Hello,

We supply finishing equipment to contract printers who decorate housings, bottles, tools and toys. They ask for a floor-standing CNC pad printer with one pad, which can put several images on a part, or on a row of parts, without re-clamping. We would take 40 a year and can pay about €18,000 each.

The work and its fixture weigh up to 30 kg and stand 50 to 400 mm high. Prints lie anywhere along a row 300 mm long. Images are up to 50 mm across, four to a plate. Customers will keep their steel plates, 100 x 550 x 10 mm, so these must fit. We need 8 prints a minute through a full shift and 1,000 N at the pad for large solid areas. At the usual 300 N, a second colour must land within 0.1 mm of the first. A pad of up to 1 kg must stay up if the power fails.

Setters want to move a fixture by hand, without touching the program: 70 mm in depth, 35 mm to each side, and 4 degrees of turn each way.

The inks are solvent-based, so none may stand open. The pad must be cleaned without the operator's help. Loading is by hand from the front, with a stop button in reach. Opening the machine at the back must stop it.

With its doors shut it may take 1.35 m of width, 1.2 m of depth and 1.9 m of height, and weigh 450 kg. The shops have single-phase 230 V, with 1.8 kW to spare, and air at 6 bar. Their fitters have hand tools and want few kinds of spare part.

We take you for a general machine builder: machining, sheet metal, welding and assembly in house, and the usual suppliers for moulding, forging, casting, extrusion, printing, heat treatment, plating and electronics.

# The design

**What has to move**

Four images on a plate and a 300 mm row of prints mean that any image must reach any place. I could keep the pad on a fixed line and bring things to it. The plate would then shift about 270 mm sideways, a powered table would carry 30 kg over 300 mm, and the pad would still need its stroke and its way from plate to work. That is four servo axes, one of them heavy. If plate and work stand still and the pad moves in x, y and z, three are enough. At €18,000 that settles it.

The plate lies on a deck at the back and the work stands in an open bay in front. The pad travels between them under the roof. Between its limit switches it covers x = -305 to 310 and y = 110 to 595, from the machine's centre and front face.

**Hanging the pad from one bed**

The fore-and-aft axis could run on two side rails. They would carry an off-centre push well, but need a second bed and screw and something to keep the two in step. I hang the cross beam from one central bed and check its guides.

At 1,390 N with the pad 310 off centre, the roll is 431 Nm. On rails 80 apart, with two blocks each, that is 2.7 kN a block. The pad stands 145 ahead of the carriage: 202 Nm over blocks 134 apart adds 0.75 kN, and the direct share is 0.35 kN. The worst block sees 3.8 kN, and a size 15 block stands about 17 kN. One bed is strong enough; the price is some flex.

The bed hangs under two steel box sections, 120 x 50 x 6. With the pad fully forward the front one takes 1,390 x 640/563 = 1,580 N. Over 1,100 mm it bends 0.28 mm. Even a solid 40 mm square of aluminium would bend 2.9 mm.

Both horizontal axes share one extruded section, 150 wide, and the same carriage, end plates, bearings and motor. The beds are 875 and 745 long, about 65 m a year together, so one die serves both. Base, ends, rail seats and shoulders are milled. The rail holes are tapped in the set-up that mills the seats.

A motor in line with the beam's screw would end 608 from the centre, and the columns' inner faces are at 530. So the motor lies beside the bed behind a 1:1 toothed belt, which leaves 32 to the column. In line, the other motor would stick out through the front.

**Force and speed of each axis**

I use 400 W servo motors of 1.27 Nm on all three axes, with one size of belt, so a fitter stocks little.

- Fore and aft: a 20 mm lead gives 2π x 1.27/0.02 x 0.9 = 360 N. About 34 kg hangs from it, and the turning screw and rotor count as some 10 more, so it accelerates at 8 m/s². From 800 mm/s it holds 14 J, which the peak of 1,080 N stops in 13 mm. The switches trip 15 before the buffers, which leaves only 2 for the drive's reaction, or 2.5 ms, so this stop needs a test; if it runs on into the buffers, the speed must come down.
- Sideways: the same drive moves about 10 kg at 500 mm/s.
- Pad: an air cylinder of 50 bore would give 1,180 N, but each image needs its own depth and speed. A 5 mm lead, at an efficiency nearer 0.87, gives 1,390 N and 250 mm/s. The screw stands 33 behind the pad's axis, so each of the ram's two guide blocks takes 23 Nm, of about 100. The screw can run back under load, so this motor has a spring-applied brake. Ram and pad pull only 0.02 Nm on it.

The raised pad's tip is at 1,091 above the floor, 17 over the ink cup's drive. Its lowest point is 899.

**Ink, plate and cleaning**

An upturned cup with a ceramic ring keeps the ink closed. Magnets hold it on the plate, and its O-rings are jacketed against thinners. The cup only has to go from end to end, so a rodless air cylinder of 450 stroke drives it, which saves a fourth servo. At 6 bar its 25 bore gives 295 N before friction. With the cup at the left, pad centres from -250 to 115 are free, enough for four images 90 apart.

The customer's plate lies against three pins under two strap clamps. Once these are eased, it slides out to the front with the cup on it.

For cleaning, the pad dabs on adhesive tape, which a small gear motor winds over an anvil beside the plate.

**The table under the pad**

The table is a knee on an upright dovetail, with two hand slides and a swivel on top. Its lift screw stands at y = 138, close below the work, so the dovetail doesn't carry the whole push on a long lever. The load is 1,700 N of work and thrust plus about 47 kg of table, 2.2 kN. The 30 x 6 thread climbs at 4.2 degrees and holds itself down to a friction of 0.063.

A solid iron block of the knee's outside, 312 x 361 x 172, would weigh 139 kg, so the knee is sand cast, hollow, and then milled. It is the only casting I have made. Saddle and slides are milled from continuous-cast bar and have brass gibs to take up wear.

**Cage, cables and building it**

At 40 a year I don't want a welded frame to be machined all over. Slotted aluminium profile needs only sawing, boring and a few threads. The four columns are solid 40 x 80 bar, tapped for the bolts that hold the upper rails. Deck and cabinet skins are laser-cut stainless steel, which bears thinners; the clear panes are laser-cut acrylic. One fixed pane on each side closes bay and plate from the base up to 1,260; if those sides were open, a hand could reach the moving pad past any guard at the front. Head and hanger plates are milled 6061. The three belt covers are printed in nylon, since no mould would pay.

The cabinet under the deck holds drives, controls and valves. Cables rise in a duct at the rear left and reach the beam and head through two drag chains bent at R63, about eight times the thickest cable. A third chain serves the cup.

Assembly runs upwards: base, cabinet electrics, deck frame, knee, deck with plate station and tape cleaner, columns and upper frame. The gantry is built on a bench and lowered in, before the roof, the remaining panels and the doors. Once its chain and cables are off, four screws free the whole head, so its belt is changed on the bench.

**Against the brief**

- Work 50 to 400 high: met. The table's top goes from 638 to 868, so with 10 of squeeze the lowest work is 41. Work 400 high passes 53 under the raised pad.
- Row of 300: met. The knee stands 115 left of the machine's centre, so the pad reaches at least 190 to each side with the table's slide centred, and still 155 on the left with the slide set 35 that way. With the knee 15 further left only 140 would remain there, and the row needs 150.
- Four images and the customers' plates: the plates fit. The pad reaches image centres from 135 to 500 from a plate's left end; whether the images on the customers' own plates lie there must be asked before release. A full 50 mm image from the 64 mm pad is to be tested.
- 8 a minute: the machine's own cycle meets it by calculation; with loading it is to be tested. Strokes take 2.5 s, journeys 1.8 s and dwells about 1 s, so 5.3 s. Inking takes 3.0 s while the pad is away. A dab on the tape adds about 3 s, so it can't follow every print. A hand in the light curtain, which is still to be drawn, must stop the drives. Their contactor must stay closed meanwhile, or they would have to start up anew after each part; the present safety relay drops it after 0.2 s, so the curtain needs a relay of its own. Even so, loading must fit into the 2.2 s that each print leaves of its 7.5: 8.8 s for a part with four prints, less any dab. For a part with a single print that is tight, and to be tested. Wear over full shifts is to be tested.
- 1,000 N: met by the drive, with 1,390 N at rated torque; frame and table still need a load test.
- Colours within 0.1: to be tested. I estimate 0.05 of sideways give at 300 N, but 0.25 at full force.
- 30 kg on the table: to be tested. The lift screw is sized for it, but I haven't worked out the slides with a push at the end of the row; that sum must be done before release.
- Pad stays up: met by the brake, which has only 0.02 Nm to hold.
- Hand setting: met, with 80 in depth, 40 to each side and 5 degrees.
- Closed ink and pad cleaning: met in layout; sealing and cleaning are to be tested.
- Stop button and rear doors: met; either trips the safety relay. The button is at the front, 580 to the right of the table's middle and 1,243 above the floor.
- Space: met in width and height. The model takes 1,213 x 1,064 x 1,677 over regulator, knobs and handles; whether the light curtain stays within the 1,200 of depth must still be checked.
- Mass: 390 kg by estimate, to be weighed.
- Supply: met by calculation. Three motors give 1,200 W and the 24 V supply 120 W, which leaves 480 W of the 1.8 kW for losses. Air is 6 bar.
- Hand tools and few spares: met in layout. The three axes share one size of belt, guide block and servo motor, though one motor has a brake.
- Price: not costed, which must be done before we offer it at €18,000. Three servos instead of four, shared modules, the air-driven cup, the profile cage and the single casting serve it.

Weak spots remain. The front is open for loading, without a light curtain. A hand can reach the moving pad there, so safe loading is missed, and the risk assessment must settle that before delivery. A light curtain across the front, with start button and touch screen outside it and no way round it, must stop every drive when a hand comes in. Its distance from the pad has to be worked out from the measured stopping time, and may use up some of the 136 of depth still free. Behind the deck a gap of 100 by 1,060 is open from below, so a hand can reach the cup's drive and the pad from the back with the doors shut; a fixed steel sheet between deck and rear rail must close it. Only friction keeps the plate from sliding forward: about 4.4 kN of clamping holds 1.3 kN. The pad belt's turn round its screw is open from above, deep between the cheeks; the side panes and the curtain together will keep fingers out of it. Each column's foot has a single bracket, whose stiffness needs a test. Acrylic must not be wiped with thinners.

The model below doesn't yet show the light curtain or the sheet behind the deck. Both hold up its release, because someone could be hurt.

design.py (build123d, millimetres) builds the pieces and their assembly, and ends with product, the parts list, where each made piece names the folder of its shop programs. Its other words: bodies: what moves as one, the first standing still; joins: how the copies of a body hold; joints: a tree, each at 0 in the pose drawn; after: joints that move first; holds_by: the pair that keeps a setting, or hand, or load; stops: copies that meet at the end of a range; couples: gears, screws, belts and cables; cables: drawn only; order: each copy with the way it comes from, and how far; show: about six seconds of the product at work; comes_out: pulls right out; slings: cloth or cord fast to two bodies; carries: the load of its use; yearly: how many are made in a year; spec: the ratings, loads, sizes and flows of such a product; drives: what moves each axis; tools: tool points with their payload; unit: two parts of one bought reducer or screw; tolerances: datums, sizes and fits that matter, by piece. Part 1 of 6:

FILE: design.py
"""CNC pad printer: a three-axis gantry with a sealed ink cup, a tape cleaner and a knee table, in a cage of slotted profile."""

import math
from contextlib import contextmanager

from build123d import *


RIGHT, BACK, UP = Vector(1, 0, 0), Vector(0, 1, 0), Vector(0, 0, 1)
LEFT, FRONT, DOWN = -RIGHT, -BACK, -UP
SIDES = (-1, 1)

# Metric threads: pitch, clearance hole, counterbore
PITCH = {3: 0.5, 4: 0.7, 5: 0.8, 6: 1, 8: 1.25, 10: 1.5, 12: 1.75, 16: 2}
CLEAR = {3: 3.4, 4: 4.5, 5: 5.5, 6: 6.6, 8: 9, 10: 11}
SINK = {3: 6.5, 4: 8.5, 5: 9.5, 6: 11, 8: 14.5}
WASHERS = {  # bore, outside, and thickness as pressed flat
    "Lock": {3: (3.2, 5.5, 0.45), 4: (4.3, 7, 0.5), 5: (5.3, 9, 0.6), 6: (6.4, 10, 0.7), 8: (8.4, 13, 0.8)},  # ribbed, under screws that clamp less than their diameter
    "Wave": {4: (4.3, 9, 0.5), 5: (5.3, 10, 0.5)},  # they follow acrylic as it creeps
}
DOWEL_TIGHT, DOWEL_IRON, DOWEL_FREE = 5.97, 5.99, 6.05  # reamed, for a 6 dowel; cast iron bears less press

# Cage: 40-series profile with 8 mm slots
BAR, SLOT, LIP, SLOT_DEPTH, CORE = 40, 8.2, 4.3, 12.3, 6.8
HALF = BAR / 2
WIDTH, DEPTH, HEIGHT = 1140, 930, 1670
INNER = WIDTH / 2 - BAR
POST_X = WIDTH / 2 - HALF
BASE_Z, FLOOR_Z, DECK_Z, BAY_RAIL_Z, BROW_Z, UPPER_Z = 90, 170, 870, 835, 1370, 1485
BAY, CABINET = 325, 790
UPPER_TOP = UPPER_Z + BAR
REAR_POST_Z = 790
ANCHOR_AT, ANCHOR_D, ANCHOR_DEPTH = 20, 20, 15
KNEE_X, KNEE_POST, BEARER = -115, 140, 85
FLOOR_BEARERS = (KNEE_X - BEARER, KNEE_X + BEARER, -380, 160, 345)
DECK_BEARERS = (-POST_X, -90, 185, POST_X)
COLUMN, COLUMN_YS, COLUMN_BOLT = 80, (375, 750), 22
SPREADER, SPREADER_EDGE = (28, 90, 8), 9.5  # steel plates that keep the gantry's bolts off the slots' lips
DECK_T = 6
DECK_TOP = DECK_Z + DECK_T
GUSSET, GUSSET_HOLE, GUSSET_T, GUSSET_Y = 50, 30, 6, 20
FOOT_PLATE, FOOT_PLATE_T, FOOT_AT = 196, 8, 54
FOOT_PLATE_HOLES = [(HALF, HALF), (150, HALF), (HALF, 150)]

# Name: cells of the section, length, and the anchor bores as (end, face)
PROFILES = {
    "Base side rail": (2, CABINET, []),
    "Base cross rail": (2, 2 * INNER, [(0, FRONT), (1, FRONT)]),
    "Short rail": (1, BAY - BAR, [(0, FRONT), (1, FRONT)]),
    "Cabinet post": (1, DECK_Z - BAR - FLOOR_Z, [(0, FRONT), (1, RIGHT)]),
    "Knee post": (1, DECK_Z - BAR - FLOOR_Z, [(0, FRONT), (1, FRONT)]),
    "Deck cross rail": (1, WIDTH, []),
    "Deck bearer": (1, CABINET - BAY - 2 * BAR, [(0, FRONT), (1, FRONT)]),
    "Rear stub": (1, DEPTH - BAR - CABINET, [(0, FRONT), (1, RIGHT)]),
    "Front post": (1, UPPER_Z - FLOOR_Z, [(0, BACK), (1, FRONT)]),
    "Rear post": (1, UPPER_Z - REAR_POST_Z, [(1, FRONT)]),
    "Upper side rail": (1, DEPTH, []),
    "Cross rail": (1, 2 * INNER, [(0, FRONT), (1, FRONT)]),
    "Top post": (1, HEIGHT - UPPER_TOP, [(0, FRONT)]),
    "Roof rail": (1, DEPTH - 2 * BAR, [(0, FRONT), (1, FRONT)]),
}

# Panels on mounting blocks: width and height of the opening, thickness, whether the corner blocks stand on the rails, and blocks in the middle of top and bottom
PANE_T, SKIN_T, PANEL_GAP, PANEL_HOLE = 4, 2, 2, 6.5
BLOCK, BLOCK_DEPTH, BLOCK_SCREW, BLOCK_CORNER = 18, 20, 10, 14
CABINET_H = DECK_Z - BAR - FLOOR_Z
PANELS = {
    "Upper pane": (2 * INNER, HEIGHT - BAR - UPPER_TOP, PANE_T, False, True),
    "Brow pane": (2 * INNER, UPPER_Z - BROW_Z - BAR, PANE_T, False, True),
    "Upper side pane": (DEPTH - 2 * BAR, HEIGHT - BAR - UPPER_TOP, PANE_T, False, True),
    "Left front panel": (INNER + KNEE_X - KNEE_POST - HALF, CABINET_H, SKIN_T, True, False),
    "Right front panel": (INNER - KNEE_X - KNEE_POST - HALF, CABINET_H, SKIN_T, True, True),
    "Left side panel": (CABINET - BAY - 2 * BAR, CABINET_H, SKIN_T, True, False),
    "Right side panel": (CABINET - BAY - 2 * BAR, CABINET_H, SKIN_T, True, False),
    "Rear panel": (2 * INNER, CABINET_H, SKIN_T, True, True),
    "Cabinet floor": (2 * INNER, CABINET - BAY - 2 * BAR, SKIN_T, False, True),
}
SIDE_PANE_Z, CORNER_PANE_Z = 1260, 880
SIDE_PANE_HOLES = [(HALF, 1276), (COLUMN_YS[1] + 25, 1276), (DEPTH - HALF, 1276), (40, UPPER_Z + HALF), (430, UPPER_Z + HALF), (850, UPPER_Z + HALF)]
CORNER_PANE_HOLES = [(y, z) for y in (COLUMN_YS[1] + 25, DEPTH - HALF) for z in (930, 1180)]
BAY_PANE_Z = 150
BAY_PANE_HOLES = [(HALF, z) for z in (230, 550, 870, 1180)] + [(BAY + HALF, z) for z in (230, 740)] + [(y, z) for y in (COLUMN_YS[0] + 25, COLUMN_YS[1] - 25) for z in (930, 1180)]
ROOF_HOLES = [(x, y) for x in (-POST_X, 0, POST_X) for y in (120, DEPTH - 120)]

# Linear module, for traverse and transfer: x along it from the motor end of the bed
BED_W, BED_H, BED_FLOOR, BED_WALL, BED_LEDGE, BED_LIP = 150, 72, 8, 6, 18, 14.5
RAIL_Y, RAIL_Z, RIB_W, SCREW_Z = 40, 31, 16, 34
RAIL_SHOULDER, BED_STOCK, END_DOWELS = 3, 0.5, [(b * 58, 9) for b in SIDES]  # base, rail seats and their shoulders are milled
RAIL, RAIL_PITCH, RAIL_SINK = 15, 60, 5.3  # size 15 profile rail
RUNNER_L, RUNNER_STEEL, RUNNER_W, RUNNER_H, RUNNER_HOLES, RUNNER_TAP, RUNNER_X = 61, 40, 34, 28, 26, 6, 67
CARRIAGE_L, CARRIAGE_W, CARRIAGE_T, CARRIAGE_FLOOR, WING_L, WING_W, WING_Z = 200, 118, 12, 7, 148, 12, 84
CARRIAGE_Z = RAIL_Z + RUNNER_H
WING_Y = (CARRIAGE_W - WING_W) / 2
WING_SCREWS = [(a * RUNNER_X, b * WING_Y) for a in SIDES for b in SIDES]
WING_DOWELS = [(0, b * WING_Y) for b in SIDES]
END_BUFFER, BUFFERS_AT = (16, 15), [(b * 48, 64) for b in SIDES]
OVERRUN = CARRIAGE_L / 2 + END_BUFFER[1]
BEARING_PLATE_T, END_PLATE_T, END_PLATE_H, HOUSING_L = 24, 15, 73, 56
COVER_W, COVER_T, COVER_SCREW = 91, 3, 12.5
END_SCREWS = [(b * y, z) for b in SIDES for y, z in ((RAIL_Y, 14), (68, 66))]
SWITCH_L, SWITCH_GAP, OVERTRAVEL = 40, 1, 15  # a limit switch trips so far before the buffers; from full speed the drive stops in 13
BED_BOLT_Y = 61
BALL_SCREW_D, MODULE_LEAD, NUT_D, NUT_FLANGE, NUT_FLATS, NUT_FLANGE_T, NUT_L, NUT_HOLE = 16, 20, 28, 48, 40, 10, 38, 13.4
NUT_HOLES = [(a * NUT_HOLE, b * NUT_HOLE) for a in SIDES for b in SIDES]
NUT_BLOCK_L, NUT_BLOCK_SCREWS = 44, [(x, b * 14) for x in (0, 14) for b in SIDES]
THRUST = (12, 28, 8)  # 7001: bore, outside, width
FLOATING, E_CLIP = (10, 26, 8), (7, 14, 0.9)  # 6000, and the DIN 6799 clip behind it
FLOATING_SEAT = 13  # 1.8 deeper than the screw reaches, for the scatter of its length
SPIGOT, SHIM, LOCKNUT_L, JOURNAL_D, JOURNAL_L, PULLEY_JOURNAL = 3, 0.5, 12, 10, 14, 21  # the shim is 1 as sold, and is peeled until the outer rings are just clamped
BELT_SPAN, BELT_TAKE_UP, PULLEY_D, PULLEY_H, PULLEY_HUB, BELT_W = 110, 3, 31, 11, 8, 9  # 20 teeth of 5 mm, belt 320-5M-9, on all three axes
MOTOR_PLATE_W, MOTOR_PLATE_T, MOTOR_PLATE_END, PULLEY_OUT = 68, 12, BELT_SPAN + 36, 29  # the motor lies beside the bed; its pulley ends so far from its flange
GUARD_H, GUARD_ROOM, BELT_COVER_SCREWS = 22, (48, 19.5), [(BELT_SPAN / 2, b * 29) for b in SIDES]
THRUST_X = -BEARING_PLATE_T + SPIGOT
MOTOR, MOTOR_PILOT, MOTOR_HOLE, MOTOR_FLANGE, MOTOR_SHAFT, MOTOR_L, BRAKE_MOTOR_L = 60, 50, 24.75, 7, (14, 30), 88, 122  # 60 servo flange, holes on a 70 circle
MOTOR_HOLES = [(a * MOTOR_HOLE, b * MOTOR_HOLE) for a in SIDES for b in SIDES]

PAD_X, PAD_Y, BEAM_Z, HEAD_Z = 103, 240, 1277, 1170
X_TRAVEL, Y_TRAVEL, Z_STROKE = (-320, 325), (95, 610), 200  # from buffer to buffer
X_BED, Y_BED = (b - a + 2 * OVERRUN for a, b in (X_TRAVEL, Y_TRAVEL))
HEAD_DEPTH, HANGER_OFFSET = 67, -6
BEAM_Y = PAD_Y + HEAD_DEPTH + WING_Z
X_BED_START = X_TRAVEL[1] + OVERRUN
Y_BED_START = BEAM_Y + HANGER_OFFSET - (PAD_Y - Y_TRAVEL[0]) - OVERRUN
CROSS_BAR, CROSS_BAR_WALL, CROSS_BAR_YS, CROSS_BAR_BOLTS = (120, 50), 6, (187, COLUMN_YS[1]), (-38, 38)  # steel box section
CROSS_BAR_TOP = UPPER_TOP + CROSS_BAR[1]
HANGER_W, HANGER_T, HANGER_TOP_T, HANGER_BOLT_X = 160, 20, 20, 66
HANGER_H = UPPER_TOP - WING_Z - HANGER_TOP_T - BEAM_Z
HANGER_RIB_X, HANGER_RIB_T, HANGER_RIB_L, HANGER_RIB_SCREWS, HANGER_RIB_TOP_SCREW = 30, 12, 52, (40, 110), 55
HANGER_TOP_SCREWS = (-HANGER_RIB_X, 0, HANGER_RIB_X)

# Head: origin on the pad's axis, level with the underside of the bearing shelf
HEAD_W, HEAD_H, HEAD_T, CHEEK_FRONT, CHEEK_H = 120, 175, 12, -24, 165
HEAD_EAR, HEAD_EAR_Z = 74, 48  # the plate's ears carry the four screws by which the whole head comes off
HEAD_FACE = HEAD_DEPTH - HEAD_T
CHEEK_X = HEAD_W / 2 - HEAD_T
CHEEK_SCREWS = (40, 95, 140)
RAM_W, RAM_T, RAM_Y, RAM_FOOT, Z_RAIL_L, Z_RUNNER = 39, 20, -3, -5, 270, 37
RUNNER_SHIM = CHEEK_X - RAM_W / 2 - RUNNER_H
Z_SCREW_Y, Z_LEAD, Z_TOP, Z_SPARE, LUG_H = 33, 5, 275, 3, 26
RAM_TOP = Z_TOP - Z_SPARE - NUT_FLANGE_T
SHELF_FRONT, SHELF_T, SHELF_SCREWS, RETAINER_T = 15, 19, (24, 46), 4
RETAINER_SCREWS = [(a * 19, Z_SCREW_Y + b * 12) for a in SIDES for b in SIDES]
PULLEY_Z, MOTOR_SHELF_Z, MOTOR_SHELF_SCREWS = 20, 33, (20, 46)
GUARD_SCREWS = [(BELT_SPAN + 10, Z_SCREW_Y + b * 29) for b in SIDES]
BUFFER_D, BUFFER_H, BUFFER_PROUD = 12, 9, 2  # the ram's buffers enter pockets in the strap, so that metal stops it before the nut runs out
STRAP_Z, STRAP_H, STRAP_T, NOZZLE_X = RAM_FOOT + BUFFER_PROUD, 32, 10, 8
PAD_OVERTRAVEL, HOME_EAR = 4, 19  # both of the ram's switches trip so far before its buffers; the drive stops in 1
PAD_SWITCHES = [(RAM_W / 2 + RAIL + SWITCH_GAP, RAM_Y, Z_RAIL_L - Z_STROKE + PAD_OVERTRAVEL), (CHEEK_X, CHEEK_FRONT / 2, RAM_FOOT - PAD_OVERTRAVEL)]  # down: the rail's end has passed; up: the pad plate has come
DOG_T, DOG_H, DOG_SCREWS = 19, 22, (-12, 12)
DOG_Z = STRAP_Z + STRAP_H + Z_STROKE + BUFFER_PROUD
PAD_PLATE_T, PAD_PLATE_BOLT, PAD_CLAMP_H, PAD_CLAMP_SCREWS = 12, 10, 18, [(a * 31, -8) for a in SIDES]
PAD_CLAMP_Z = RAM_FOOT - PAD_PLATE_T - PAD_CLAMP_H
PAD_DOVETAIL, PAD_THUMB_X, PAD_CLAMP_L, STOP_PIN_D, STOP_PIN_HOLE = (36, 9), 18, 86, 4, 3.97
PAD_BASE, PAD_BASE_T, PAD_D, PAD_H = 68, 4, 64, 36
PAD_HOLLOW = (16, 19)  # radius and depth of the room that softens the pad
PAD_TIP = HEAD_Z + PAD_CLAMP_Z - PAD_BASE_T - PAD_H
DOVETAIL_ANGLE = 60

# Drag chains: section, pitch, and the bend radius of each
CHAIN_H, CHAIN_PITCH, CHAIN_FLOOR, CHAIN_END, CHAIN_SCREWS, CHAIN_SPACER = 18, 20, 2, 30, (8, 22), 4
INK_CHAIN_W, X_CHAIN_W, Y_CHAIN_W, CHAIN_R = 36, 44, 66, 63  # the gantry's chains bend at eight diameters of their thickest cable
TROUGH_T, TRAY_X, TRAY_Z, TRAY_WALLS = 2, (-445, 330), BEAM_Z + BED_W / 2, (12, 36)  # the beam's chain lies on its side in a tray, and bends round behind the hanger
X_CHAIN_Y, X_CHAIN_Z, X_CHAIN_FAST, CHAIN_ARM_H, CHAIN_ARM_SCREWS = PAD_Y + 112, TRAY_Z + TROUGH_T + X_CHAIN_W / 2, -33, 46, (-13, 13)
X_CHAIN_RUN, X_CHAIN_BACK = (X_TRAVEL[1] - PAD_X) / 2 + 5, X_CHAIN_Y + 2 * CHAIN_R + CHAIN_H / 2
TRAY_Y, TRAY_SCREWS = (X_CHAIN_Y - 14, X_CHAIN_BACK + CHAIN_SPACER + TROUGH_T), [(x, X_CHAIN_Y + 16) for x in (-423, 20, 315)]
TROUGH_ARM, TROUGH_ARM_X, TROUGH_ARM_BOLTS = (50, 10), (-310, -80), (-92, -110)  # the roof chain's lower run rides with the beam, under the cross bars
Y_CHAIN_X, Y_CHAIN_Z, Y_CHAIN_END, Y_CHAIN_FAST = -260, UPPER_TOP - WING_Z + TROUGH_ARM[1] + TROUGH_T, PAD_Y + 240, 700
Y_CHAIN_RUN = (PAD_Y - Y_TRAVEL[0]) / 2 + 3
TROUGH_W, TROUGH_H, TROUGH_Y = 102, 20, (PAD_Y - 25, Y_CHAIN_END + CHAIN_END)
TROUGH_SCREWS = [(a * 39, BEAM_Y + HANGER_T + b * 16) for a in SIDES for b in SIDES]
DUCT, DUCT_Y, DUCT_SCREWS = (25, 40), -18, (1060, 1120, 1440)
LEFT_DUCT, RIGHT_DUCT = (1020, 1460), (940, 1140)

# Plate station
PLATFORM_X, PLATFORM_Y, PLATFORM_T, PLATFORM_POST = (-488, 226), (505, 745), 15, 80
PLATFORM_Z = DECK_TOP + PLATFORM_POST
PLATFORM_TOP = PLATFORM_Z + PLATFORM_T
PLATFORM_POSTS = [(x, y) for x in (-468, -139) for y in (525, 652)]
PLATFORM_END_SCREWS = (525, 610, 725)
PLATE, CUP_X, CUP_Y, INK_TRAVEL = (550, 100, 10), -108, 557, (-335, 115)  # printing plate; its etch, 0.025 deep, is the customer's artwork
PLATE_X, PLATE_TOP = sum(INK_TRAVEL) / 2, PLATFORM_TOP + PLATE[2]
CLAMP_W, CLAMP_L, CLAMP_LIP, CLAMP_H, CLAMP_GAP, CLAMP_SCREWS = 24, 76, 6, 15, 0.5, [(9, b * 28) for b in SIDES]
PLATE_PINS = [(PLATE_X + a * 230, CUP_Y + PLATE[1] / 2 + 3) for a in SIDES] + [(PLATE_X - PLATE[0] / 2 - 3, CUP_Y + 44)]  # three stops, behind the plate and at its left end
SLIDER, SLIDER_Y, CYLINDER_H, CYLINDER_END, SLIDER_TOP = (110, 46), 710, 48, 52, 60  # rodless cylinder, 25 bore
CYLINDER_X = (INK_TRAVEL[0] - SLIDER[0] / 2, INK_TRAVEL[1] + SLIDER[0] / 2)
CYLINDER_SCREWS = [(x + a * CYLINDER_END / 2, b * 18) for a, x in zip(SIDES, CYLINDER_X) for b in SIDES]
CYLINDER_FIXED, CYLINDER_FREE, CYLINDER_FREE_HOLE = CYLINDER_SCREWS[:2], CYLINDER_SCREWS[2:], 7  # its right end is bolted through wide holes, which take up the scatter of its length
CYLINDER_PORTS = (16, 34)
SLIDER_SCREWS = [(a * 25, b * 15) for a in SIDES for b in SIDES]
ARM_W, ARM_T, ARM_Z, PRESS_SCREWS = 70, 15, PLATFORM_TOP + SLIDER_TOP, [(a * 13, a * 13) for a in SIDES]
INK_CHAIN_Y, INK_CHAIN_FAST, INK_CHAIN_LOOP = 769, -320, 38
INK_CHAIN_R = (ARM_Z + ARM_T - DECK_TOP) / 2
CUP_D, CUP_NECK, CUP_H, LID_TOP, PIN_D = 78, 64, 30, 36, 10
RING, RING_GROOVE, CUP_MOUTH, CUP_LEDGE, LID_GROOVE = (66, 74, 9), (62.8, 6.2, 2.8), 56, 15, (51, 26, 4)  # each groove's diameter, height and width
PIN_REACH, PIN_CONE, SOCKET_LEAD, VENT_X, VENT_SINK = 8, 2.5, 1.5, 18, 5  # pin and socket find each other from 4 aside
HOLDER_D, HOLDER_BORE, HOLDER_Z, MAGNET, MAGNET_CIRCLE = 53, 27, (1.5, 17.5), (10, 15), 20
GUIDE_D, GUIDE_H, GUIDE_SPIGOT, GUIDE_SCREWS, CUP_KEY = 56, 13, 20, (-20, 20), 22

# Tape cleaner: origin on the take-up reel's axis, in the motor side of its plate
TAPE_AT, TAPE_PLATE_T, TAPE_PLATE_Y, TAPE_PLATE_H = (PLATFORM_X[1], 420, 930), 22, (-35, 328), 100
REEL_SPAN, REEL_X, REEL_D, CORE_D, TAPE_W, TAPE_T, REEL_SHAFT = 290, 27, 90, 76.2, 50, 0.3, 16
HUB_D, HUB_FLANGE, HUB_L, HUB_GROOVE = 82, 4, 56, (69.9, 42, 4.7)  # an O-ring in the groove grips the 3 inch core, and fingers get behind the roll
REEL_FLAT, AXLE_SHOULDER = [REEL_X + HUB_L / 2 + a * 6 for a in SIDES], REEL_X - TAPE_PLATE_T + HUB_L - 0.5
ANVIL_Y, ANVIL_W, ANVIL_TOP, ANVIL_T, ANVIL_R, ANVIL_SCREWS = (78, 212), 68, 32, 16, 6, (125, 165)
TAPE_RODS, TAPE_ROD_D, TAPE_ROD_HOLE, TAPE_ROD_Z = (86, 204), 8, 7.97, ANVIL_TOP + 6  # the rods stand clear of the tape, and only strip it off the rising pad
TAPE_PLATE_SCREWS, TAPE_FOOT, TAPE_FOOT_Y = (40, 160, 280), (76, 18, 12), -47  # the foot clears a full roll, 104 across
GEAR_MOTOR_L = 135

DECK_SCREWS = [(a * POST_X, y) for a in SIDES for y in (450, 670)] + [(x, BAY + HALF) for x in (-330, 400)] + [(330, CABINET - HALF)]
LEFT_WAY, RIGHT_WAY, INK_WAY, TAPE_WAY = (-505, 724, 44), (458, 392, 30), (-385, 728, 30), (-35, 600, 16)  # cable holes in the deck, none over a live part
DECK_COLLAR = 12  # their grommets stand so high, against spilt thinner

# Knee table: origin in the middle of the knee's width at the cage's front, level with the knee's top
KNEE_Z, KNEE_TRAVEL, SADDLE_TRAVEL, CROSS_TRAVEL = 624, (-60, 170), (-10, 70), 40
BACK_PLATE, BACK_PLATE_Z, BACK_PLATE_BOLTS, BACK_PLATE_SINK = (316, 20, 434), 288, (92, 198, 304, 410), 4
WAY_W, WAY_H, WAY_RECESS = 210, 20, 94
WAY_X, WAY_SCREWS, WAY_PINS = 70, (-185, -62, 62, 185), (-150, 150)
WAY_Y = BAY - BACK_PLATE[1] - WAY_H
KNEE_W, KNEE_BODY, KNEE_FRONT, KNEE_REAR, KNEE_H, KNEE_FLANGE, KNEE_DECK = 312, 292, -60, WAY_Y + 16, 172, 20, 21
KNEE_CHIN, KNEE_NOSE, KNEE_BROW, DRAFT = 80, 62, 51, 1.5
CASTING_STOCK, BUSH_PAD, KNEE_HOLES = 3, 50, [(a * 34, y) for a in SIDES for y in (10, 235)]  # the holes hold the casting while it is milled, and drain its ways
SLIDE_PLAY, GIB = 0.06, 6
KNEE_GIB_SCREWS, KNEE_GIB_AT, SADDLE_GIB_SCREWS, SADDLE_GIB_Y = (-45, -105, -150), 6, (72, 108, 144), (-20, 236)
SADDLE_WAY, SADDLE_Y, SADDLE_H, SADDLE_RELIEF = (160, 12), (0, 146), 24, 100
KNEE_RECESS = ((-SADDLE_RELIEF / 2 - 5, SADDLE_RELIEF / 2 + 5), (KNEE_FRONT - 20, KNEE_REAR + 20))  # cored between the ways
T_SLOTS, T_SLOT = (48, 120), (10, 10, 17, 7)  # DIN 650 size 10: neck, its depth, head, its height
FEED_Z, FEED_PITCH, FEED_NUT, FEED_NUT_Y, FEED_NUT_SCREW = -34, 1.5, (34, 22, 45), 15, 9
BUSH_D, BUSH_L, BUSH_FLANGE, KNOB_D, KNOB_L, KNOB_DISH = 24, 20, 3, 62, 22, (50, 0.8)
LIFT_Y, LIFT_BOSS, LIFT_D, LIFT_LEAD, LIFT_SPIGOT = 138, 70, 30, 6, (20, 30)  # a coarse 60 degree thread, which locks itself
LIFT_HEAD, LIFT_HEAD_BOLT, LIFT_HEAD_RELIEF, LIFT_SHANK, LIFT_RELIEF = (80, 60, 88), 24, 30, 35, (22.5, 12)
FLOOR_T, PEDESTAL_PLATE, PEDESTAL_PLATE_Y, PEDESTAL_PLATE_SCREWS = 2, (236, 10), (42, 322), [(a * BEARER, y) for a in SIDES for y in (80, 295)]
PEDESTAL_Z = FLOOR_Z + FLOOR_T + PEDESTAL_PLATE[1]
PEDESTAL_D, PEDESTAL_TOP, FLANGE_D, FLANGE_T, FLANGE_RECESS = 80, 314, 132, 18, 3
FLANGE_BOLTS = [(a * 39, b * 39) for a in SIDES for b in SIDES]
LIFT_BEARING, COLLAR_Z, COLLAR_D, COLLAR_H, LIFT_NUT_L, LIFT_GROOVE = (45, 65, 14), 316, 78, 22, 58, 290  # 51109
COLLAR_TOP = COLLAR_Z + COLLAR_H
HANDLE_DEPTH, HANDLE_Z, HANDLE_WAY = 13, 8, Vector(1, 2).normalized()  # the collar's handle stands behind it
LIFT_END, LIFT_STOP = COLLAR_TOP - LIFT_NUT_L - KNEE_TRAVEL[1], (40, 8)
TOP_SLIDE, TOP_WAY, TOP_Z, TOP_END_T, TOP_FEED_Z, TOP_PITCH = (250, 64, 28), (40, 10), 46, 8, 49, 1
TOP_NUT_T, TOP_NUT_SCREWS, TOP_END_SCREWS, TOP_GIB, TOP_GIB_SCREWS = 10, [(b * 6, 34) for b in SIDES], [(b * 26, 66) for b in SIDES], 4, (-45, -20, 45)
TOP_THREAD = (-2 * CROSS_TRAVEL - TOP_NUT_T - 2, -2.5)
SLIDE_BASE_X = (CROSS_TRAVEL - TOP_SLIDE[0] / 2, TOP_SLIDE[0] / 2 - CROSS_TRAVEL - TOP_NUT_T)
TOP_SLOT, TOP_SLOT_Y = (6, 6, 11, 5), 13  # DIN 650 size 6
SLIDE_BASE_W, PIVOT, SKEW = 70, (20, 11), 5  # the base swings so many degrees each way about a bush
SKEW_FLANGE, SKEW_BOLTS = (100, 21, 8), [(a * 36, -46) for a in SIDES]
ADJUSTER, ADJUSTER_BOLT, ADJUSTER_SCREW, ADJUSTER_L, ADJUSTER_BACK = (150, 18, 18), 38, 62, 55, 7
ADJUSTER_PUSH = 5  # so far in, the rim of an adjuster's tip has swung the base to the end of its slots
BRACKET_L, BRACKET_Y, BRACKET_Z, BRACKET_T, BRACKET_SCREWS = 128, (-62, -7), -12, 5, [(-48, -36), (-21, -36)]
BUTTON_BOX, BUTTON_WALL = (56, 55, 52), 3
BUTTON_AT, BUTTON_GLAND = (KNEE_W / 2 + BRACKET_L - BUTTON_BOX[0] / 2, sum(BRACKET_Y) / 2), (-8, BUTTON_BOX[1] / 2, -36)
BUTTON_LID_SCREWS = [(a * 23, b * 21.5 - BUTTON_BOX[2] / 2) for a in SIDES for b in SIDES]

# Operator box: origin at the middle of its front
BOX, BOX_AT, BOX_T = (350, 270, 100), (355, -58, 1235), 1.5
BOX_HANGERS, BOX_POST_SCREWS, BOX_WAY, BOX_STUD = (-130, 130), (-110, 90), (145, 60, 30), (60, -35)
SCREEN, SCREEN_AT, STOP_AT, SWITCH_AT, BUTTON_HOLE = (170, 132), (-34, -33), (110, 8), (112, -71), 22.5
BOX_LID_SCREWS, LID_FLANGE = ([-110, 110], [-80, 80]), 22

# Rear doors
DOOR_Z, DOOR_GAP, HINGE_ZS, HINGE_H, HINGE_T, HINGE_SCREW, HANDLE_AT, HANDLE_SPAN = (DECK_Z + 3, UPPER_Z - 3), 3, (980, 1375), 48, 8, 14, (50, 1161), 96
HINGE_SINK = 5.6  # takes a screw's head and its lock washer
STRIKE, STRIKE_AT, STRIKE_SCREWS = (30, 6, 26), (23, DECK_Z + 4), [(a * 8, 19) for a in SIDES]
STRIKE_TOP, DOOR_RIB, DOOR_RIB_AT = UPPER_Z - 4, (30, 8), 15  # a second catch at the top, and a clear rib along the free edge between the two

# Cabinet: x and z on the backplate
BACKPLATE_X, BACKPLATE_Z, BACKPLATE_T, BACKPLATE_Y = (-275, INNER + 4), (172, 828), 4, BAY + BAR
BACKPLATE_ROWS = (240, 770)
BACKPLATE_BOLTS = [(x, z) for x in (KNEE_X - KNEE_POST, KNEE_X + KNEE_POST, POST_X) for z in BACKPLATE_ROWS]
DRIVE, DRIVES_AT = (50, 170, 150), [(x, 660) for x in (-200, -130, -60)]
DIN_RAIL_L, DIN_RAILS_AT = 330, [(250, 660), (250, 330)]
DIN_DEVICES = {  # rail, x, and width, height and depth
    "PLC": (0, 170, (130, 90, 83)), "Safety relay": (0, 270, (23, 100, 115)), "Power supply": (0, 340, (40, 125, 113)),
    "Terminal row": (1, 170, (136, 60, 48)), "Circuit breaker": (1, 260, (36, 86, 70)), "Contactor": (1, 340, (45, 77, 86)),
}
FILTER_AT, VALVES_AT, EARTH_AT = (40, 330), (-150, 400), (470, 240)
BOARD, BOARD_AT, BOARD_STANDOFF = (130, 80, 1.6), (200, 490), 10
BOARD_HOLES = [(a * 60, b * 35) for a in SIDES for b in SIDES] + [(0, 0)]
BOARD_TERMINALS = {"supply": (-45, 1), "safety": (-28, 1), "PLC": (15, 1), "fan": (-45, -1), "tape": (-22, -1), "brake": (1, -1), "valves": (35, -1)}  # x, and the edge
FAN, FAN_AT, FAN_HOLES = 120, (0, 170), [(a * 52.5, b * 52.5) for a in SIDES for b in SIDES]
GLAND_AT, REGULATOR_AT, AIR_WAY, BAY_WAY = (-440, -250), (-130, 255), (-55, 241, 16), (-213, 200, 30)
PEDAL_WAY, SOCKET_DEPTH = (500, 217, 16), 16  # the foot switch's socket in the front panel, and the hole behind it
PEDAL_SOCKET = (PEDAL_WAY[0] - INNER + PANELS["Right front panel"][0] / 2, PEDAL_WAY[1] - FLOOR_Z - CABINET_H / 2)
TIE_MOUNT = (20, 4)  # one holds the hoses on the floor sheet, two the start button's cable
TIE_MOUNTS = {"Floor sheet-1": ((-255, BAY - 16, FLOOR_Z + FLOOR_T), UP), "Knee way-2": ((-53, WAY_Y, 300), FRONT), "Right front panel-1": ((149, BAY + HALF - BLOCK_DEPTH / 2 - SKIN_T, 326), FRONT)}
VALVES, GROMMET_WALL, PLUG_AT = (-28, -9, 10, 29), 2, (250, 900, 26)  # the valves: blower, cup press, inking, dump

# Earth points
PANEL_STUDS = {"Left front panel": (0, -270), "Right front panel": (PEDAL_SOCKET[0] - 45, PEDAL_SOCKET[1]), "Left side panel": (0, -270), "Right side panel": (0, -270),
               "Rear panel": (-340, -270), "Cabinet floor": (0, 120)}
CAGE_EARTH, DECK_EARTH, BED_EARTH, BEAM_EARTH, HEAD_EARTH = (DECK_BEARERS[2], 600), (100, 600), (Y_BED - 30, -20), (X_BED_START + 165, -20), 82


# ---------------------------------------------------------------- features

def pose(point, way=UP, across=None):
    """The place at a point whose z looks along way, and whose x lies along across."""
    way = Vector(way)
    return Plane(Vector(point), across or (BACK if abs(way.X) > 0.9 else RIGHT), way).location


def block(x, y, z, mode=Mode.ADD):
    """A box between three pairs of coordinates."""
    with Locations(tuple(min(span) for span in (x, y, z))):
        Box(*(abs(b - a) for a, b in (x, y, z)), align=Align.MIN, mode=mode)


def boss(points, way, d, height):
    with Locations(*(pose(p, way) for p in points)):
        Cylinder(d / 2, height, align=(Align.CENTER, Align.CENTER, Align.MIN))


def drill(points, way, d, depth):
    """Holes in the face that looks along way."""
    with Locations(*(pose(p, way) for p in points)):
        Cylinder(d / 2, depth, align=(Align.CENTER, Align.CENTER, Align.MAX), mode=Mode.SUBTRACT)


def tap(points, way, m, depth):
    """Blind threads, drilled three pitches deeper."""
    drill(points, way, m, depth)
    drill(points, way, round(m - PITCH[m] + 0.01, 1), depth + 3 * PITCH[m])


def counterbore(points, way, m, through, sink=None):
    drill(points, way, CLEAR[m], through)
    drill(points, way, SINK[m], sink or m + 0.5)


def seat(point, way, d, depth, lead=0.5):
    """A bore with a lead-in."""
    drill([point], way, d, depth)
    with Locations(pose(point, way)):
        Cone(d / 2, d / 2 + lead, lead, align=(Align.CENTER, Align.CENTER, Align.MAX), mode=Mode.SUBTRACT)


def long_hole(points, way, d, length, depth):
    """Slots along x, whose ends' centres lie length apart."""
    for point in points:
        with BuildSketch() as slot:
            SlotCenterToCenter(length, d)
        extrude(pose(point, way) * slot.sketch, depth, dir=-way, mode=Mode.SUBTRACT)


def about(middle, size):
    return middle - size / 2, middle + size / 2


def outline(points, plane=Plane.XY):
    """A sketch through corners (u, v), or (u, v, radius) where they are rounded."""
    with BuildSketch() as sketch:
        corners = [p[:2] for p in points]
        area = sum(a[0] * b[1] - a[1] * b[0] for a, b in zip(corners, corners[1:] + corners[:1]))
        Polygon(*(corners if area > 0 else corners[::-1]), align=None)
        for p in points:
            if len(p) > 2:
                fillet(sketch.vertices().sort_by_distance((p[0], p[1], 0))[0], p[2])
    return plane * sketch.sketch


def prism(points, axis, start, end, mode=Mode.ADD):
    """An outline drawn along X (points are y, z), Y (x, z) or Z (x, y)."""
    plane, way = {"X": (Plane.YZ.offset(start), RIGHT), "Y": (Plane.XZ.offset(-start), BACK), "Z": (Plane.XY.offset(start), UP)}[axis]
    extrude(outline(points, plane), end - start, dir=way, mode=mode)


def mirrored(half):
    """An outline that is symmetric about u = 0, from its right half."""
    return half + [(-p[0], *p[1:]) for p in reversed(half)]


def rectangle(u, v, radius=0):
    return [(a, b, radius) if radius else (a, b) for a, b in ((u[0], v[0]), (u[1], v[0]), (u[1], v[1]), (u[0], v[1]))]


def dovetail(middle, wide, root, tip):
    """A dovetail's section, wide across at its tip."""
    narrow = wide / 2 - abs(tip - root) / math.tan(math.radians(DOVETAIL_ANGLE))
    return [(middle - narrow, root), (middle + narrow, root), (middle + wide / 2, tip), (middle - wide / 2, tip)]


def turned(profile, mode=Mode.ADD):
    """A body about z from its (radius, z) outline."""
    revolve(outline(profile, Plane.XZ), Axis.Z, mode=mode)


def hexagon(across, start, end, mode=Mode.ADD):
    prism([(across / math.sqrt(3) * math.cos(k * math.pi / 3), across / math.sqrt(3) * math.sin(k * math.pi / 3)) for k in range(6)], "Z", start, end, mode)


def flat(points, thickness, holes=(), windows=()):
    """A piece cut from sheet, with round holes (x, y, d) and shaped windows."""
    with BuildPart() as sheet:
        prism(points, "Z", 0, thickness)
        for d in {h[2] for h in holes}:
            drill([(h[0], h[1], thickness) for h in holes if h[2] == d], UP, d, thickness)
        for window in windows:
            prism(window, "Z", 0, thickness, Mode.SUBTRACT)
    return sheet.part


# ---------------------------------------------------------------- standard parts

def make_screw(kind, m, length):
    key = {3: 2.5, 4: 3, 5: 4, 6: 5, 8: 6, 10: 8}[m]
    shank = [(m / 2, 0), (m / 2, 0.5 - length), (m / 2 - 0.5, -length), (0, -length)]
    with BuildPart() as screw:
        if kind == "Cap":
            r = {3: 5.5, 4: 7, 5: 8.5, 6: 10, 8: 13, 10: 16}[m] / 2
            turned([(0, m), (r - m / 10, m), (r, 0.9 * m), (r, 0)] + shank)
            hexagon(key, 0.45 * m, m, Mode.SUBTRACT)
        elif kind == "Button":
            r, h = {3: 5.7, 4: 7.6, 5: 9.5, 6: 10.5, 8: 14}[m] / 2, 0.55 * m
            turned([(0, h), (0.45 * r, h), (0.85 * r, 0.5 * h), (r, 0.15 * h), (r, 0)] + shank)
            hexagon(0.6 * m, 0.3 * h, h, Mode.SUBTRACT)
        else:
            turned([(0, 0)] + shank)
            hexagon(m / 2, -m / 2, 0, Mode.SUBTRACT)
    return screw.part


def make_nut(m, across, height):
    with BuildPart() as nut:
        hexagon(across, 0, height)
        drill([(0, 0, height)], UP, m, height)
    return nut.part


def make_ring(bore, outside, width):
    with BuildPart() as ring:
        turned(rectangle((bore / 2, outside / 2), (0, width)))
    return ring.part


def make_inner_ring(bore, outside, width):
    return make_ring(bore, bore + 0.32 * (outside - bore), width)


def make_outer_ring(bore, outside, width):
    return make_ring(bore + 0.33 * (outside - bore), outside, width)


def make_o_ring(bore, cord):
    with BuildPart() as ring:
        Torus((bore + cord) / 2, cord / 2)
    return ring.part


def make_e_clip():
    groove, outside, thick = E_CLIP
    with BuildPart() as clip:
        turned(rectangle((groove / 2, outside / 2), (0, thick)))
        block((0, outside), about(0, 0.85 * groove), (0, thick), Mode.SUBTRACT)
    return clip.part


def make_dowel(d, length):
    with BuildPart() as dowel:
        turned([(0, 0), (d / 2 - 0.4, 0), (d / 2, 0.8), (d / 2, length - 0.8), (d / 2 - 0.4, length), (0, length)])
    return dowel.part


def make_slot_nut(m):
    """A hammer nut for the 8 mm slot: the profile's face at z = 0, the slot along x."""
    with BuildPart() as nut:
        prism(mirrored([(4, -0.6), (4, -LIP), (8, -LIP), (8, -7.7)]), "X", -4, 4)
        block((-4, 4), (-4, 4), (-0.6, -LIP), Mode.SUBTRACT)
        boss([(0, 0, -LIP)], UP, 8, LIP - 0.6)
        drill([(0, 0, 0)], UP, m, 9)
    return nut.part


def make_anchor():
    """Barrel, screw and slot nut as sold: the barrel's face at y = 0, the profile's end at z = 0."""
    with BuildPart() as anchor:
        boss([(0, 0.3, ANCHOR_AT)], BACK, ANCHOR_D, ANCHOR_DEPTH - 0.3)
        boss([(0, 8, -LIP)], UP, 6, ANCHOR_AT)
        prism(mirrored([(4, -0.6), (4, -LIP), (8, -LIP), (8, -8.6)]), "Y", 2, 14)
    return anchor.part


def make_end_cap(cells=1):
    with BuildPart() as cap:
        prism(rectangle(about(0, cells * BAR), about(0, BAR), 3), "Z", 0, 3)
        boss([(x, 0, 0) for x in cell_middles(cells)], DOWN, 6, 10)
        boss([(x, 0, z) for x in cell_middles(cells) for z in (-2, -5, -8)], DOWN, CORE + 0.08, 1.5)  # ribs, 7.4 across when free, drawn as squeezed
    return cap.part


def make_panel_block():
    """A quarter-turn block: the profile's face at z = 0, the slot along x, the panel on its -y face."""
    with BuildPart() as part:
        block(about(0, BLOCK), about(0, BLOCK_DEPTH), (0, BLOCK))
        boss([(0, 0, 0)], DOWN, 8, LIP)
        block((-4, 4), (-8, 8), (-LIP, -7.5))
        drill([(0, -BLOCK_DEPTH / 2, BLOCK_SCREW)], FRONT, 5, 14)
    return part.part


def make_gusset():
    with BuildPart() as gusset:
        prism([(0, 0), (GUSSET, 0), (GUSSET, GUSSET_T), (GUSSET_T, GUSSET), (0, GUSSET)], "Y", -14, 14)
        block((GUSSET_T, GUSSET), (-10, 10), (GUSSET_T, GUSSET), Mode.SUBTRACT)
        drill([(GUSSET_HOLE, 0, GUSSET_T)], UP, CLEAR[6], GUSSET_T)
        drill([(GUSSET_T, 0, GUSSET_HOLE)], RIGHT, CLEAR[6], GUSSET_T)
    return gusset.part


def make_levelling_foot():
    with BuildPart() as foot:
        turned([(0, 0), (32, 0), (32, 8, 3), (24, 19, 6), (12, 24), (0, 24)])
    return foot.part


def make_foot_stem():
    with BuildPart() as stem:
        hexagon(19, 24, 34)
        boss([(0, 0, 34)], UP, 16, 76)
    return stem.part


def make_rail(length):
    """Size 15 profile rail along x, on z = 0."""
    with BuildPart() as rail:
        prism(mirrored([(7.5, 0), (7.5, 4), (5.5, 6), (5.5, 8.5), (7.5, 10.5), (7.5, 13), (5.5, RAIL)]), "X", 0, length)
        spots = [(x, 0, RAIL) for x in rail_holes(length)]
        drill(spots, UP, CLEAR[4], RAIL)
        drill(spots, UP, 7.5, RAIL_SINK)
    return rail.part


def rail_holes(length):
    count = int((length - 20) // RAIL_PITCH) + 1
    return [(length - (count - 1) * RAIL_PITCH) / 2 + k * RAIL_PITCH for k in range(count)]


def runner_holes():
    return [(a * RUNNER_HOLES / 2, b * RUNNER_HOLES / 2) for a in SIDES for b in SIDES]


def make_runner():
    with BuildPart() as runner:
        block(about(0, RUNNER_STEEL), about(0, RUNNER_W), (LIP, RUNNER_H))
        block(about(0, RUNNER_L), about(0, RUNNER_W - 1), (LIP, RUNNER_H - 1))
        prism(mirrored([(7.55, 0), (7.55, 8), (6.2, 9.12), (7.55, 10.47), (7.55, 13.03), (5.53, RAIL + 0.05)]), "X", -RUNNER_L, RUNNER_L, Mode.SUBTRACT)
        drill([(x, y, RUNNER_H) for x, y in runner_holes()], UP, 4, RUNNER_TAP)
    return runner.part


def make_ball_screw(bed):
    """Along z from the motor end of the bed, with its ends machined for the bearings."""
    r, shoulder = BALL_SCREW_D / 2, THRUST_X + 2 * THRUST[2]  # the ball track is left off, here and on the pad's screw
    thread_end, journal, clip = THRUST_X - LOCKNUT_L, FLOATING[0] / 2, bed + 1 + FLOATING[2]
    with BuildPart() as screw:
        turned([(0, thread_end - PULLEY_JOURNAL), (JOURNAL_D / 2, thread_end - PULLEY_JOURNAL), (JOURNAL_D / 2, thread_end), (THRUST[0] / 2, thread_end), (THRUST[0] / 2, shoulder),
                (r, shoulder), (r, bed), (7, bed), (7, bed + 1), (journal, bed + 1), (journal, clip + 2.2), (0, clip + 2.2)])
        turned(rectangle((E_CLIP[0] / 2, journal), (clip, clip + E_CLIP[2] + 0.05)), Mode.SUBTRACT)
    return screw.part


def make_pad_ball_screw():
    top = PULLEY_Z + PULLEY_H
    with BuildPart() as screw:
        turned([(0, -LOCKNUT_L - 1), (THRUST[0] / 2, -LOCKNUT_L - 1), (THRUST[0] / 2, top), (BALL_SCREW_D / 2, top), (BALL_SCREW_D / 2, Z_TOP), (0, Z_TOP)])
        block((5, 7), (-4, 4), (PULLEY_Z, top - 1), Mode.SUBTRACT)
    return screw.part


def make_ball_nut():
    """The flange's bearing face at z = 0, the body below it."""
    with BuildPart() as nut:
        boss([(0, 0, 0)], UP, NUT_FLANGE, NUT_FLANGE_T)
        block((-NUT_FLANGE, NUT_FLANGE), about(0, NUT_FLATS), (0, NUT_FLANGE_T), Mode.INTERSECT)
        boss([(0, 0, 0)], DOWN, NUT_D - 0.02, NUT_L - NUT_FLANGE_T)
        drill([(0, 0, NUT_FLANGE_T)], UP, BALL_SCREW_D + 0.06, NUT_L)
        spots = [(x, y, NUT_FLANGE_T) for x, y in NUT_HOLES]
        drill(spots, UP, CLEAR[5], NUT_FLANGE_T)
        drill(spots, UP, 9, 5.5)
    return nut.part


def make_locknut():
    with BuildPart() as nut:
        hexagon(19, 3, LOCKNUT_L)
        boss([(0, 0, 0)], UP, 17, 3)
        drill([(0, 0, LOCKNUT_L)], UP, THRUST[0], LOCKNUT_L)
    return nut.part


def make_coupling(first=JOURNAL_D, second=MOTOR_SHAFT[0]):
    """A jaw coupling with clamping hubs, for two shafts."""
    with BuildPart() as coupling:
        turned([(first / 2, 0), (15, 0), (15, 11), (14, 11), (14, 23), (15, 23), (15, 34), (second / 2, 34), (second / 2, 15), (first / 2, 15)])
    return coupling.part


def make_servo_motor(length):
    """The flange's face at z = 0, the body below, the plugs toward +y."""
    with BuildPart() as motor:
        prism(rectangle(about(0, MOTOR), about(0, MOTOR), 4), "Z", -length, 0)
        for x, y in MOTOR_HOLES:
            block((x * 0.8, x * 1.3), (y * 0.8, y * 1.3), (-length, -MOTOR_FLANGE), Mode.SUBTRACT)
        boss([(0, 0, 0)], UP, MOTOR_PILOT - 0.02, 3)
        for z in (-length + 13, -length + 42):
            block((-10, 10), (MOTOR / 2, MOTOR / 2 + 11), about(z, 20))
        drill([(x, y, 0) for x, y in MOTOR_HOLES], UP, CLEAR[5], MOTOR_FLANGE)
        drill([(0, 0, 3)], UP, MOTOR_SHAFT[0] + 0.06, 43)
    return motor.part


def make_servo_shaft():
    with BuildPart() as shaft:
        boss([(0, 0, -39)], UP, MOTOR_SHAFT[0], MOTOR_SHAFT[1] + 39)
    return shaft.part


def make_pulley(bore, hub, hub_d):
    """A flanged 20-tooth pulley; its hub stands above (+) or below (-) the teeth."""
    with BuildPart() as pulley:
        r = PULLEY_D / 2
        turned([(bore / 2, 0), (r + 2, 0), (r + 2, 0.8), (r, 0.8), (r, PULLEY_H - 0.8), (r + 2, PULLEY_H - 0.8), (r + 2, PULLEY_H), (bore / 2, PULLEY_H)])
        turned(rectangle((bore / 2, hub_d / 2), (PULLEY_H, PULLEY_H + hub) if hub > 0 else (hub, 0)))
    return pulley.part


def make_belt():
    with BuildPart() as belt:
        with BuildSketch():
            with Locations((BELT_SPAN / 2, 0)):
                SlotCenterToCenter(BELT_SPAN, PULLEY_D + 3.4)
                SlotCenterToCenter(BELT_SPAN, PULLEY_D, mode=Mode.SUBTRACT)
        extrude(amount=BELT_W)
    return belt.part


def make_buffer(d, height):
    with BuildPart() as buffer:
        turned([(0, -7), (2.5, -7), (2.5, 0), (d / 2, 0), (d / 2, height), (0, height)])
    return buffer.part


def make_limit_switch():
    """An M12 x 1 inductive switch, its face at z = 0."""
    with BuildPart() as switch:
        turned([(0, 0), (6, 0), (6, 5 - SWITCH_L), (2.5, 5 - SWITCH_L), (2.5, -SWITCH_L), (0, -SWITCH_L)])
    return switch.part


def make_thumb_screw(m, length, d, height):
    with BuildPart() as screw:
        turned([(0, height), (d / 2, height, 1.5), (d / 2, 0), (m / 2, 0), (m / 2, -length), (0, -length)])
    return screw.part


def make_nozzle():
    """A brass elbow on an M5 stud, with the tube's socket upward (+y) and the jet downward."""
    with BuildPart() as nozzle:
        block((-6, 6), (-6, 6), (0, 12))
        boss([(0, 0, 0)], DOWN, 5, 7)
        boss([(0, 6, 6)], BACK, 10, 8)
        boss([(0, -6, 6)], FRONT, 5, 5)
        drill([(0, 14, 6)], BACK, 6, 10)
        drill([(0, 14, 6)], BACK, 2, 25)
    return nozzle.part


# ---------------------------------------------------------------- cage

def cell_middles(cells):
    return [(k - (cells - 1) / 2) * BAR for k in range(cells)]


def profile_section(cells):
    slot = mirrored([(SLOT / 2, 1), (SLOT / 2, -LIP), (10, -LIP), (10, -6.8), (4.5, -SLOT_DEPTH)])
    long = cells * HALF
    faces = [((x, b * HALF), 90 - 90 * b) for x in cell_middles(cells) for b in SIDES] + [((a * long, 0), -90 * a) for a in SIDES]
    with BuildSketch() as section:
        RectangleRounded(cells * BAR, BAR, 3)
        with Locations(*(Location(point, turn) for point, turn in faces)):
            Polygon(*slot[::-1], align=None, mode=Mode.SUBTRACT)
        with Locations(*((x, 0) for x in cell_middles(cells))):
            Circle(CORE / 2, mode=Mode.SUBTRACT)
        with GridLocations(cells * BAR - 9.6, BAR - 9.6, 2, 2):
            Rectangle(5, 5, mode=Mode.SUBTRACT)
        if cells == 2:
            Polygon(*mirrored([(7.5, -17), (7.5, -12), (12.5, -6), (12.5, 6), (7.5, 12), (7.5, 17)]), align=None, mode=Mode.SUBTRACT)
    return section.sketch

def anchor_spots(name):
    """Where each anchor's face meets the profile's end, the way that face looks, and the way into the profile."""
    cells, length, anchors = PROFILES[name]
    return [(Vector(x, 0, end * length) + face * HALF, face, DOWN if end else UP) for end, face in anchors for x in cell_middles(cells)]


def profile(name, bolts=()):
    cells, length, _ = PROFILES[name]
    with BuildPart() as bar:
        extrude(profile_section(cells), length)
        for point, face, inward in anchor_spots(name):
            drill([point + inward * ANCHOR_AT], face, ANCHOR_D, ANCHOR_DEPTH)
        if bolts:
            drill([(0, HALF, z) for z in bolts], BACK, CLEAR[8], BAR)
    return bar.part


def make_base_side_rail():
    return profile("Base side rail")


def make_base_cross_rail():
    return profile("Base cross rail")


def make_short_rail():
    return profile("Short rail")


def make_cabinet_post():
    return profile("Cabinet post")


def make_knee_post():
    return profile("Knee post")


def make_deck_cross_rail():
    return profile("Deck cross rail")


def make_deck_bearer():
    return profile("Deck bearer")


def make_rear_stub():
    return profile("Rear stub")


def make_front_post():
    return profile("Front post")


def make_rear_post():
    return profile("Rear post")


def make_upper_side_rail():
    return profile("Upper side rail", [y + a * COLUMN_BOLT for y in COLUMN_YS + CROSS_BAR_YS[:1] for a in SIDES])


def make_cross_rail():
    return profile("Cross rail")


def make_top_post():
    return profile("Top post")


def make_roof_rail():
    return profile("Roof rail")


def make_foot_plate():
    corners = [(0, 0, 3), (FOOT_PLATE, 0, 3), (FOOT_PLATE, BAR), (BAR, FOOT_PLATE), (0, FOOT_PLATE, 3)]
    return flat(corners, FOOT_PLATE_T, [(x, y, CLEAR[6]) for x, y in FOOT_PLATE_HOLES] + [(FOOT_AT, FOOT_AT, 17)])


def make_column():
    height = UPPER_Z - DECK_TOP
    with BuildPart() as column:
        block(about(0, BAR), about(0, COLUMN), (0, height))
        tap([(0, a * COLUMN_BOLT, height) for a in SIDES], UP, 8, 22)
        for side in SIDES:
            tap([(side * HALF, GUSSET_Y, GUSSET_HOLE)], RIGHT * side, 6, 12)
            panes = [(y - COLUMN_YS[1], z) for y, z in SIDE_PANE_HOLES + CORNER_PANE_HOLES + BAY_PANE_HOLES if abs(y - COLUMN_YS[1]) < COLUMN / 2]
            tap([(side * HALF, y, z - DECK_TOP) for y, z in panes + [(DUCT_Y, z) for z in DUCT_SCREWS]], RIGHT * side, 5, 11)
    return column.part


def make_cross_bar():
    """Its bolts bear on the lower wall, and go in through the upper one."""
    (wide, high), t = CROSS_BAR, CROSS_BAR_WALL
    bolts = [(a * POST_X, b * COLUMN_BOLT) for a in SIDES for b in SIDES] + [(a * BED_BOLT_Y, y) for a in SIDES for y in CROSS_BAR_BOLTS]
    ends = about(0, 2 * (POST_X + SPREADER_EDGE))
    with BuildPart() as bar:
        prism(rectangle(about(0, wide), (0, high), 2 * t), "X", *ends)
        prism(rectangle(about(0, wide - 2 * t), (t, high - t), t), "X", *ends, Mode.SUBTRACT)
        drill([(x, y, 0) for x, y in bolts], DOWN, CLEAR[8], t + 1)
        drill([(x, y, high) for x, y in bolts], UP, SINK[8], t + 1)
        drill([(Y_CHAIN_X, Y_CHAIN_FAST + y - CROSS_BAR_YS[1], high) for y in CHAIN_SCREWS], UP, 4, t + 1)
    return bar.part


def make_spreader():
    wide, long, thick = SPREADER
    return flat(rectangle((SPREADER_EDGE - wide, SPREADER_EDGE), about(0, long), 3), thick, [(0, a * COLUMN_BOLT, CLEAR[8]) for a in SIDES])


def panel_blocks(name):
    """Each screw of a panel, from the middle of its opening, and the way from the profile to it."""
    wide, high, _, on_rails, middle = PANELS[name]
    heights = [0] if on_rails else [b * (high / 2 - BLOCK_CORNER) for b in SIDES]
    widths = [a * (wide / 2 - BLOCK_CORNER) for a in SIDES if on_rails] + [0] * middle
    return [((a * (wide / 2 - BLOCK_SCREW), v), (-a, 0)) for a in SIDES for v in heights] + [((u, b * (high / 2 - BLOCK_SCREW)), (0, -b)) for b in SIDES for u in widths]


def panel(name, holes=(), windows=()):
    wide, high, thickness = PANELS[name][:3]
    corners = rectangle(about(0, wide - 2 * PANEL_GAP), about(0, high - 2 * PANEL_GAP), 2)
    stud = [(*PANEL_STUDS[name], 4)] if name in PANEL_STUDS else []
    return flat(corners, thickness, [(*at, PANEL_HOLE) for at, _ in panel_blocks(name)] + stud + list(holes), windows)


def make_upper_pane():
    return panel("Upper pane")


def make_brow_pane():
    return panel("Brow pane")


def make_upper_side_pane():
    return panel("Upper side pane")


def make_side_pane():
    return flat(rectangle((6, DEPTH - 6), (SIDE_PANE_Z, UPPER_TOP - 4), 3), PANE_T, [(*at, PANEL_HOLE) for at in SIDE_PANE_HOLES])


def make_corner_pane():
    return flat(rectangle((COLUMN_YS[1], DEPTH - 6), (CORNER_PANE_Z, SIDE_PANE_Z - 2), 3), PANE_T, [(*at, PANEL_HOLE) for at in CORNER_PANE_HOLES])


def make_bay_pane():
    """Closes the side beside bay and plate; it is notched for the end cap of the deck's front rail."""
    post, notch, under, rear, top = BAY + BAR - 3, BAY - 3, DECK_Z - BAR - 4, COLUMN_YS[1] - 2, SIDE_PANE_Z - 2
    corners = [(6, BAY_PANE_Z, 3), (post, BAY_PANE_Z, 3), (post, under, 3), (notch, under, 5), (notch, CORNER_PANE_Z, 5), (rear, CORNER_PANE_Z, 3), (rear, top, 3), (6, top, 3)]
    return flat(corners, PANE_T, [(*at, PANEL_HOLE) for at in BAY_PANE_HOLES])


def make_roof_pane():
    notch = BAR + 2
    half = [(INNER - 2, 8), (INNER - 2, notch, 2), (WIDTH / 2 - 8, notch), (WIDTH / 2 - 8, DEPTH - notch), (INNER - 2, DEPTH - notch, 2), (INNER - 2, DEPTH - 8)]
    return flat(mirrored(half), PANE_T, [(*at, PANEL_HOLE) for at in ROOF_HOLES])


# ---------------------------------------------------------------- linear modules

def bed_section(stock=0):
    """As milled; or, with stock, as extruded."""
    out, inner, edge, top = BED_W / 2, RAIL_Y - RIB_W / 2, RAIL_Y + RAIL / 2, RAIL_Z + RAIL_SHOULDER
    rail_seat = [(inner, top)] if stock else [(edge, top), (edge, RAIL_Z), (inner, RAIL_Z)]
    return mirrored([(out, -stock), (out, BED_H, 1), (out - BED_LIP, BED_H, 1), (out - BED_LIP, BED_H - 12), (out - BED_WALL, BED_H - 12, 2), (out - BED_WALL, BED_LEDGE, 2),
                     (edge + RAIL_SHOULDER, BED_LEDGE, 2), (edge + RAIL_SHOULDER, top), *rail_seat, (inner, BED_FLOOR, 2)])


def limit_switches(axis):
    """Each switch's face, the way from it out of the bed, and how far it is to the outside. The traverse's see the ball nut and its block through the floor, the transfer's a runner through the wall."""
    if axis == "traverse":
        z, flange = SCREW_Z - NUT_FLANGE / 2 - SWITCH_GAP, NUT_BLOCK_L / 2
        return [((x, 0, z), DOWN, z) for x in (OVERRUN + OVERTRAVEL - flange - NUT_FLANGE_T, X_BED - OVERRUN - OVERTRAVEL + flange)]
    x, y = OVERRUN - RUNNER_X - RUNNER_STEEL / 2 + OVERTRAVEL, RAIL_Y + RUNNER_W / 2 + SWITCH_GAP
    return [((at, -y, RAIL_Z + 17), FRONT, BED_W / 2 - y) for at in (x, Y_BED - x)]


def bed(axis, length, bolts, earth, side_holes=()):
    with BuildPart() as part:
        prism(bed_section(), "X", 0, length)
        tap([(4 + x, b * RAIL_Y, RAIL_Z) for x in rail_holes(length - 8) for b in SIDES], UP, 4, 12)
        drill([(x, b * BED_BOLT_Y, 0) for x in bolts for b in SIDES], DOWN, 8, BED_LEDGE)
        for x, way in ((0, LEFT), (length, RIGHT)):
            tap([(x, y, z) for y, z in END_SCREWS], way, 5, 13)
            drill([(x, y, z) for y, z in END_DOWELS], way, DOWEL_TIGHT, 13)
        for face, way, out in limit_switches(axis):
            drill([Vector(face) + way * out], way, 12, BED_FLOOR)
        drill([(*earth, 0)], DOWN, 4, BED_FLOOR)
        if side_holes:
            drill([(x, -BED_W / 2, z) for x, z in side_holes], FRONT, 4, BED_WALL)
    return part.part
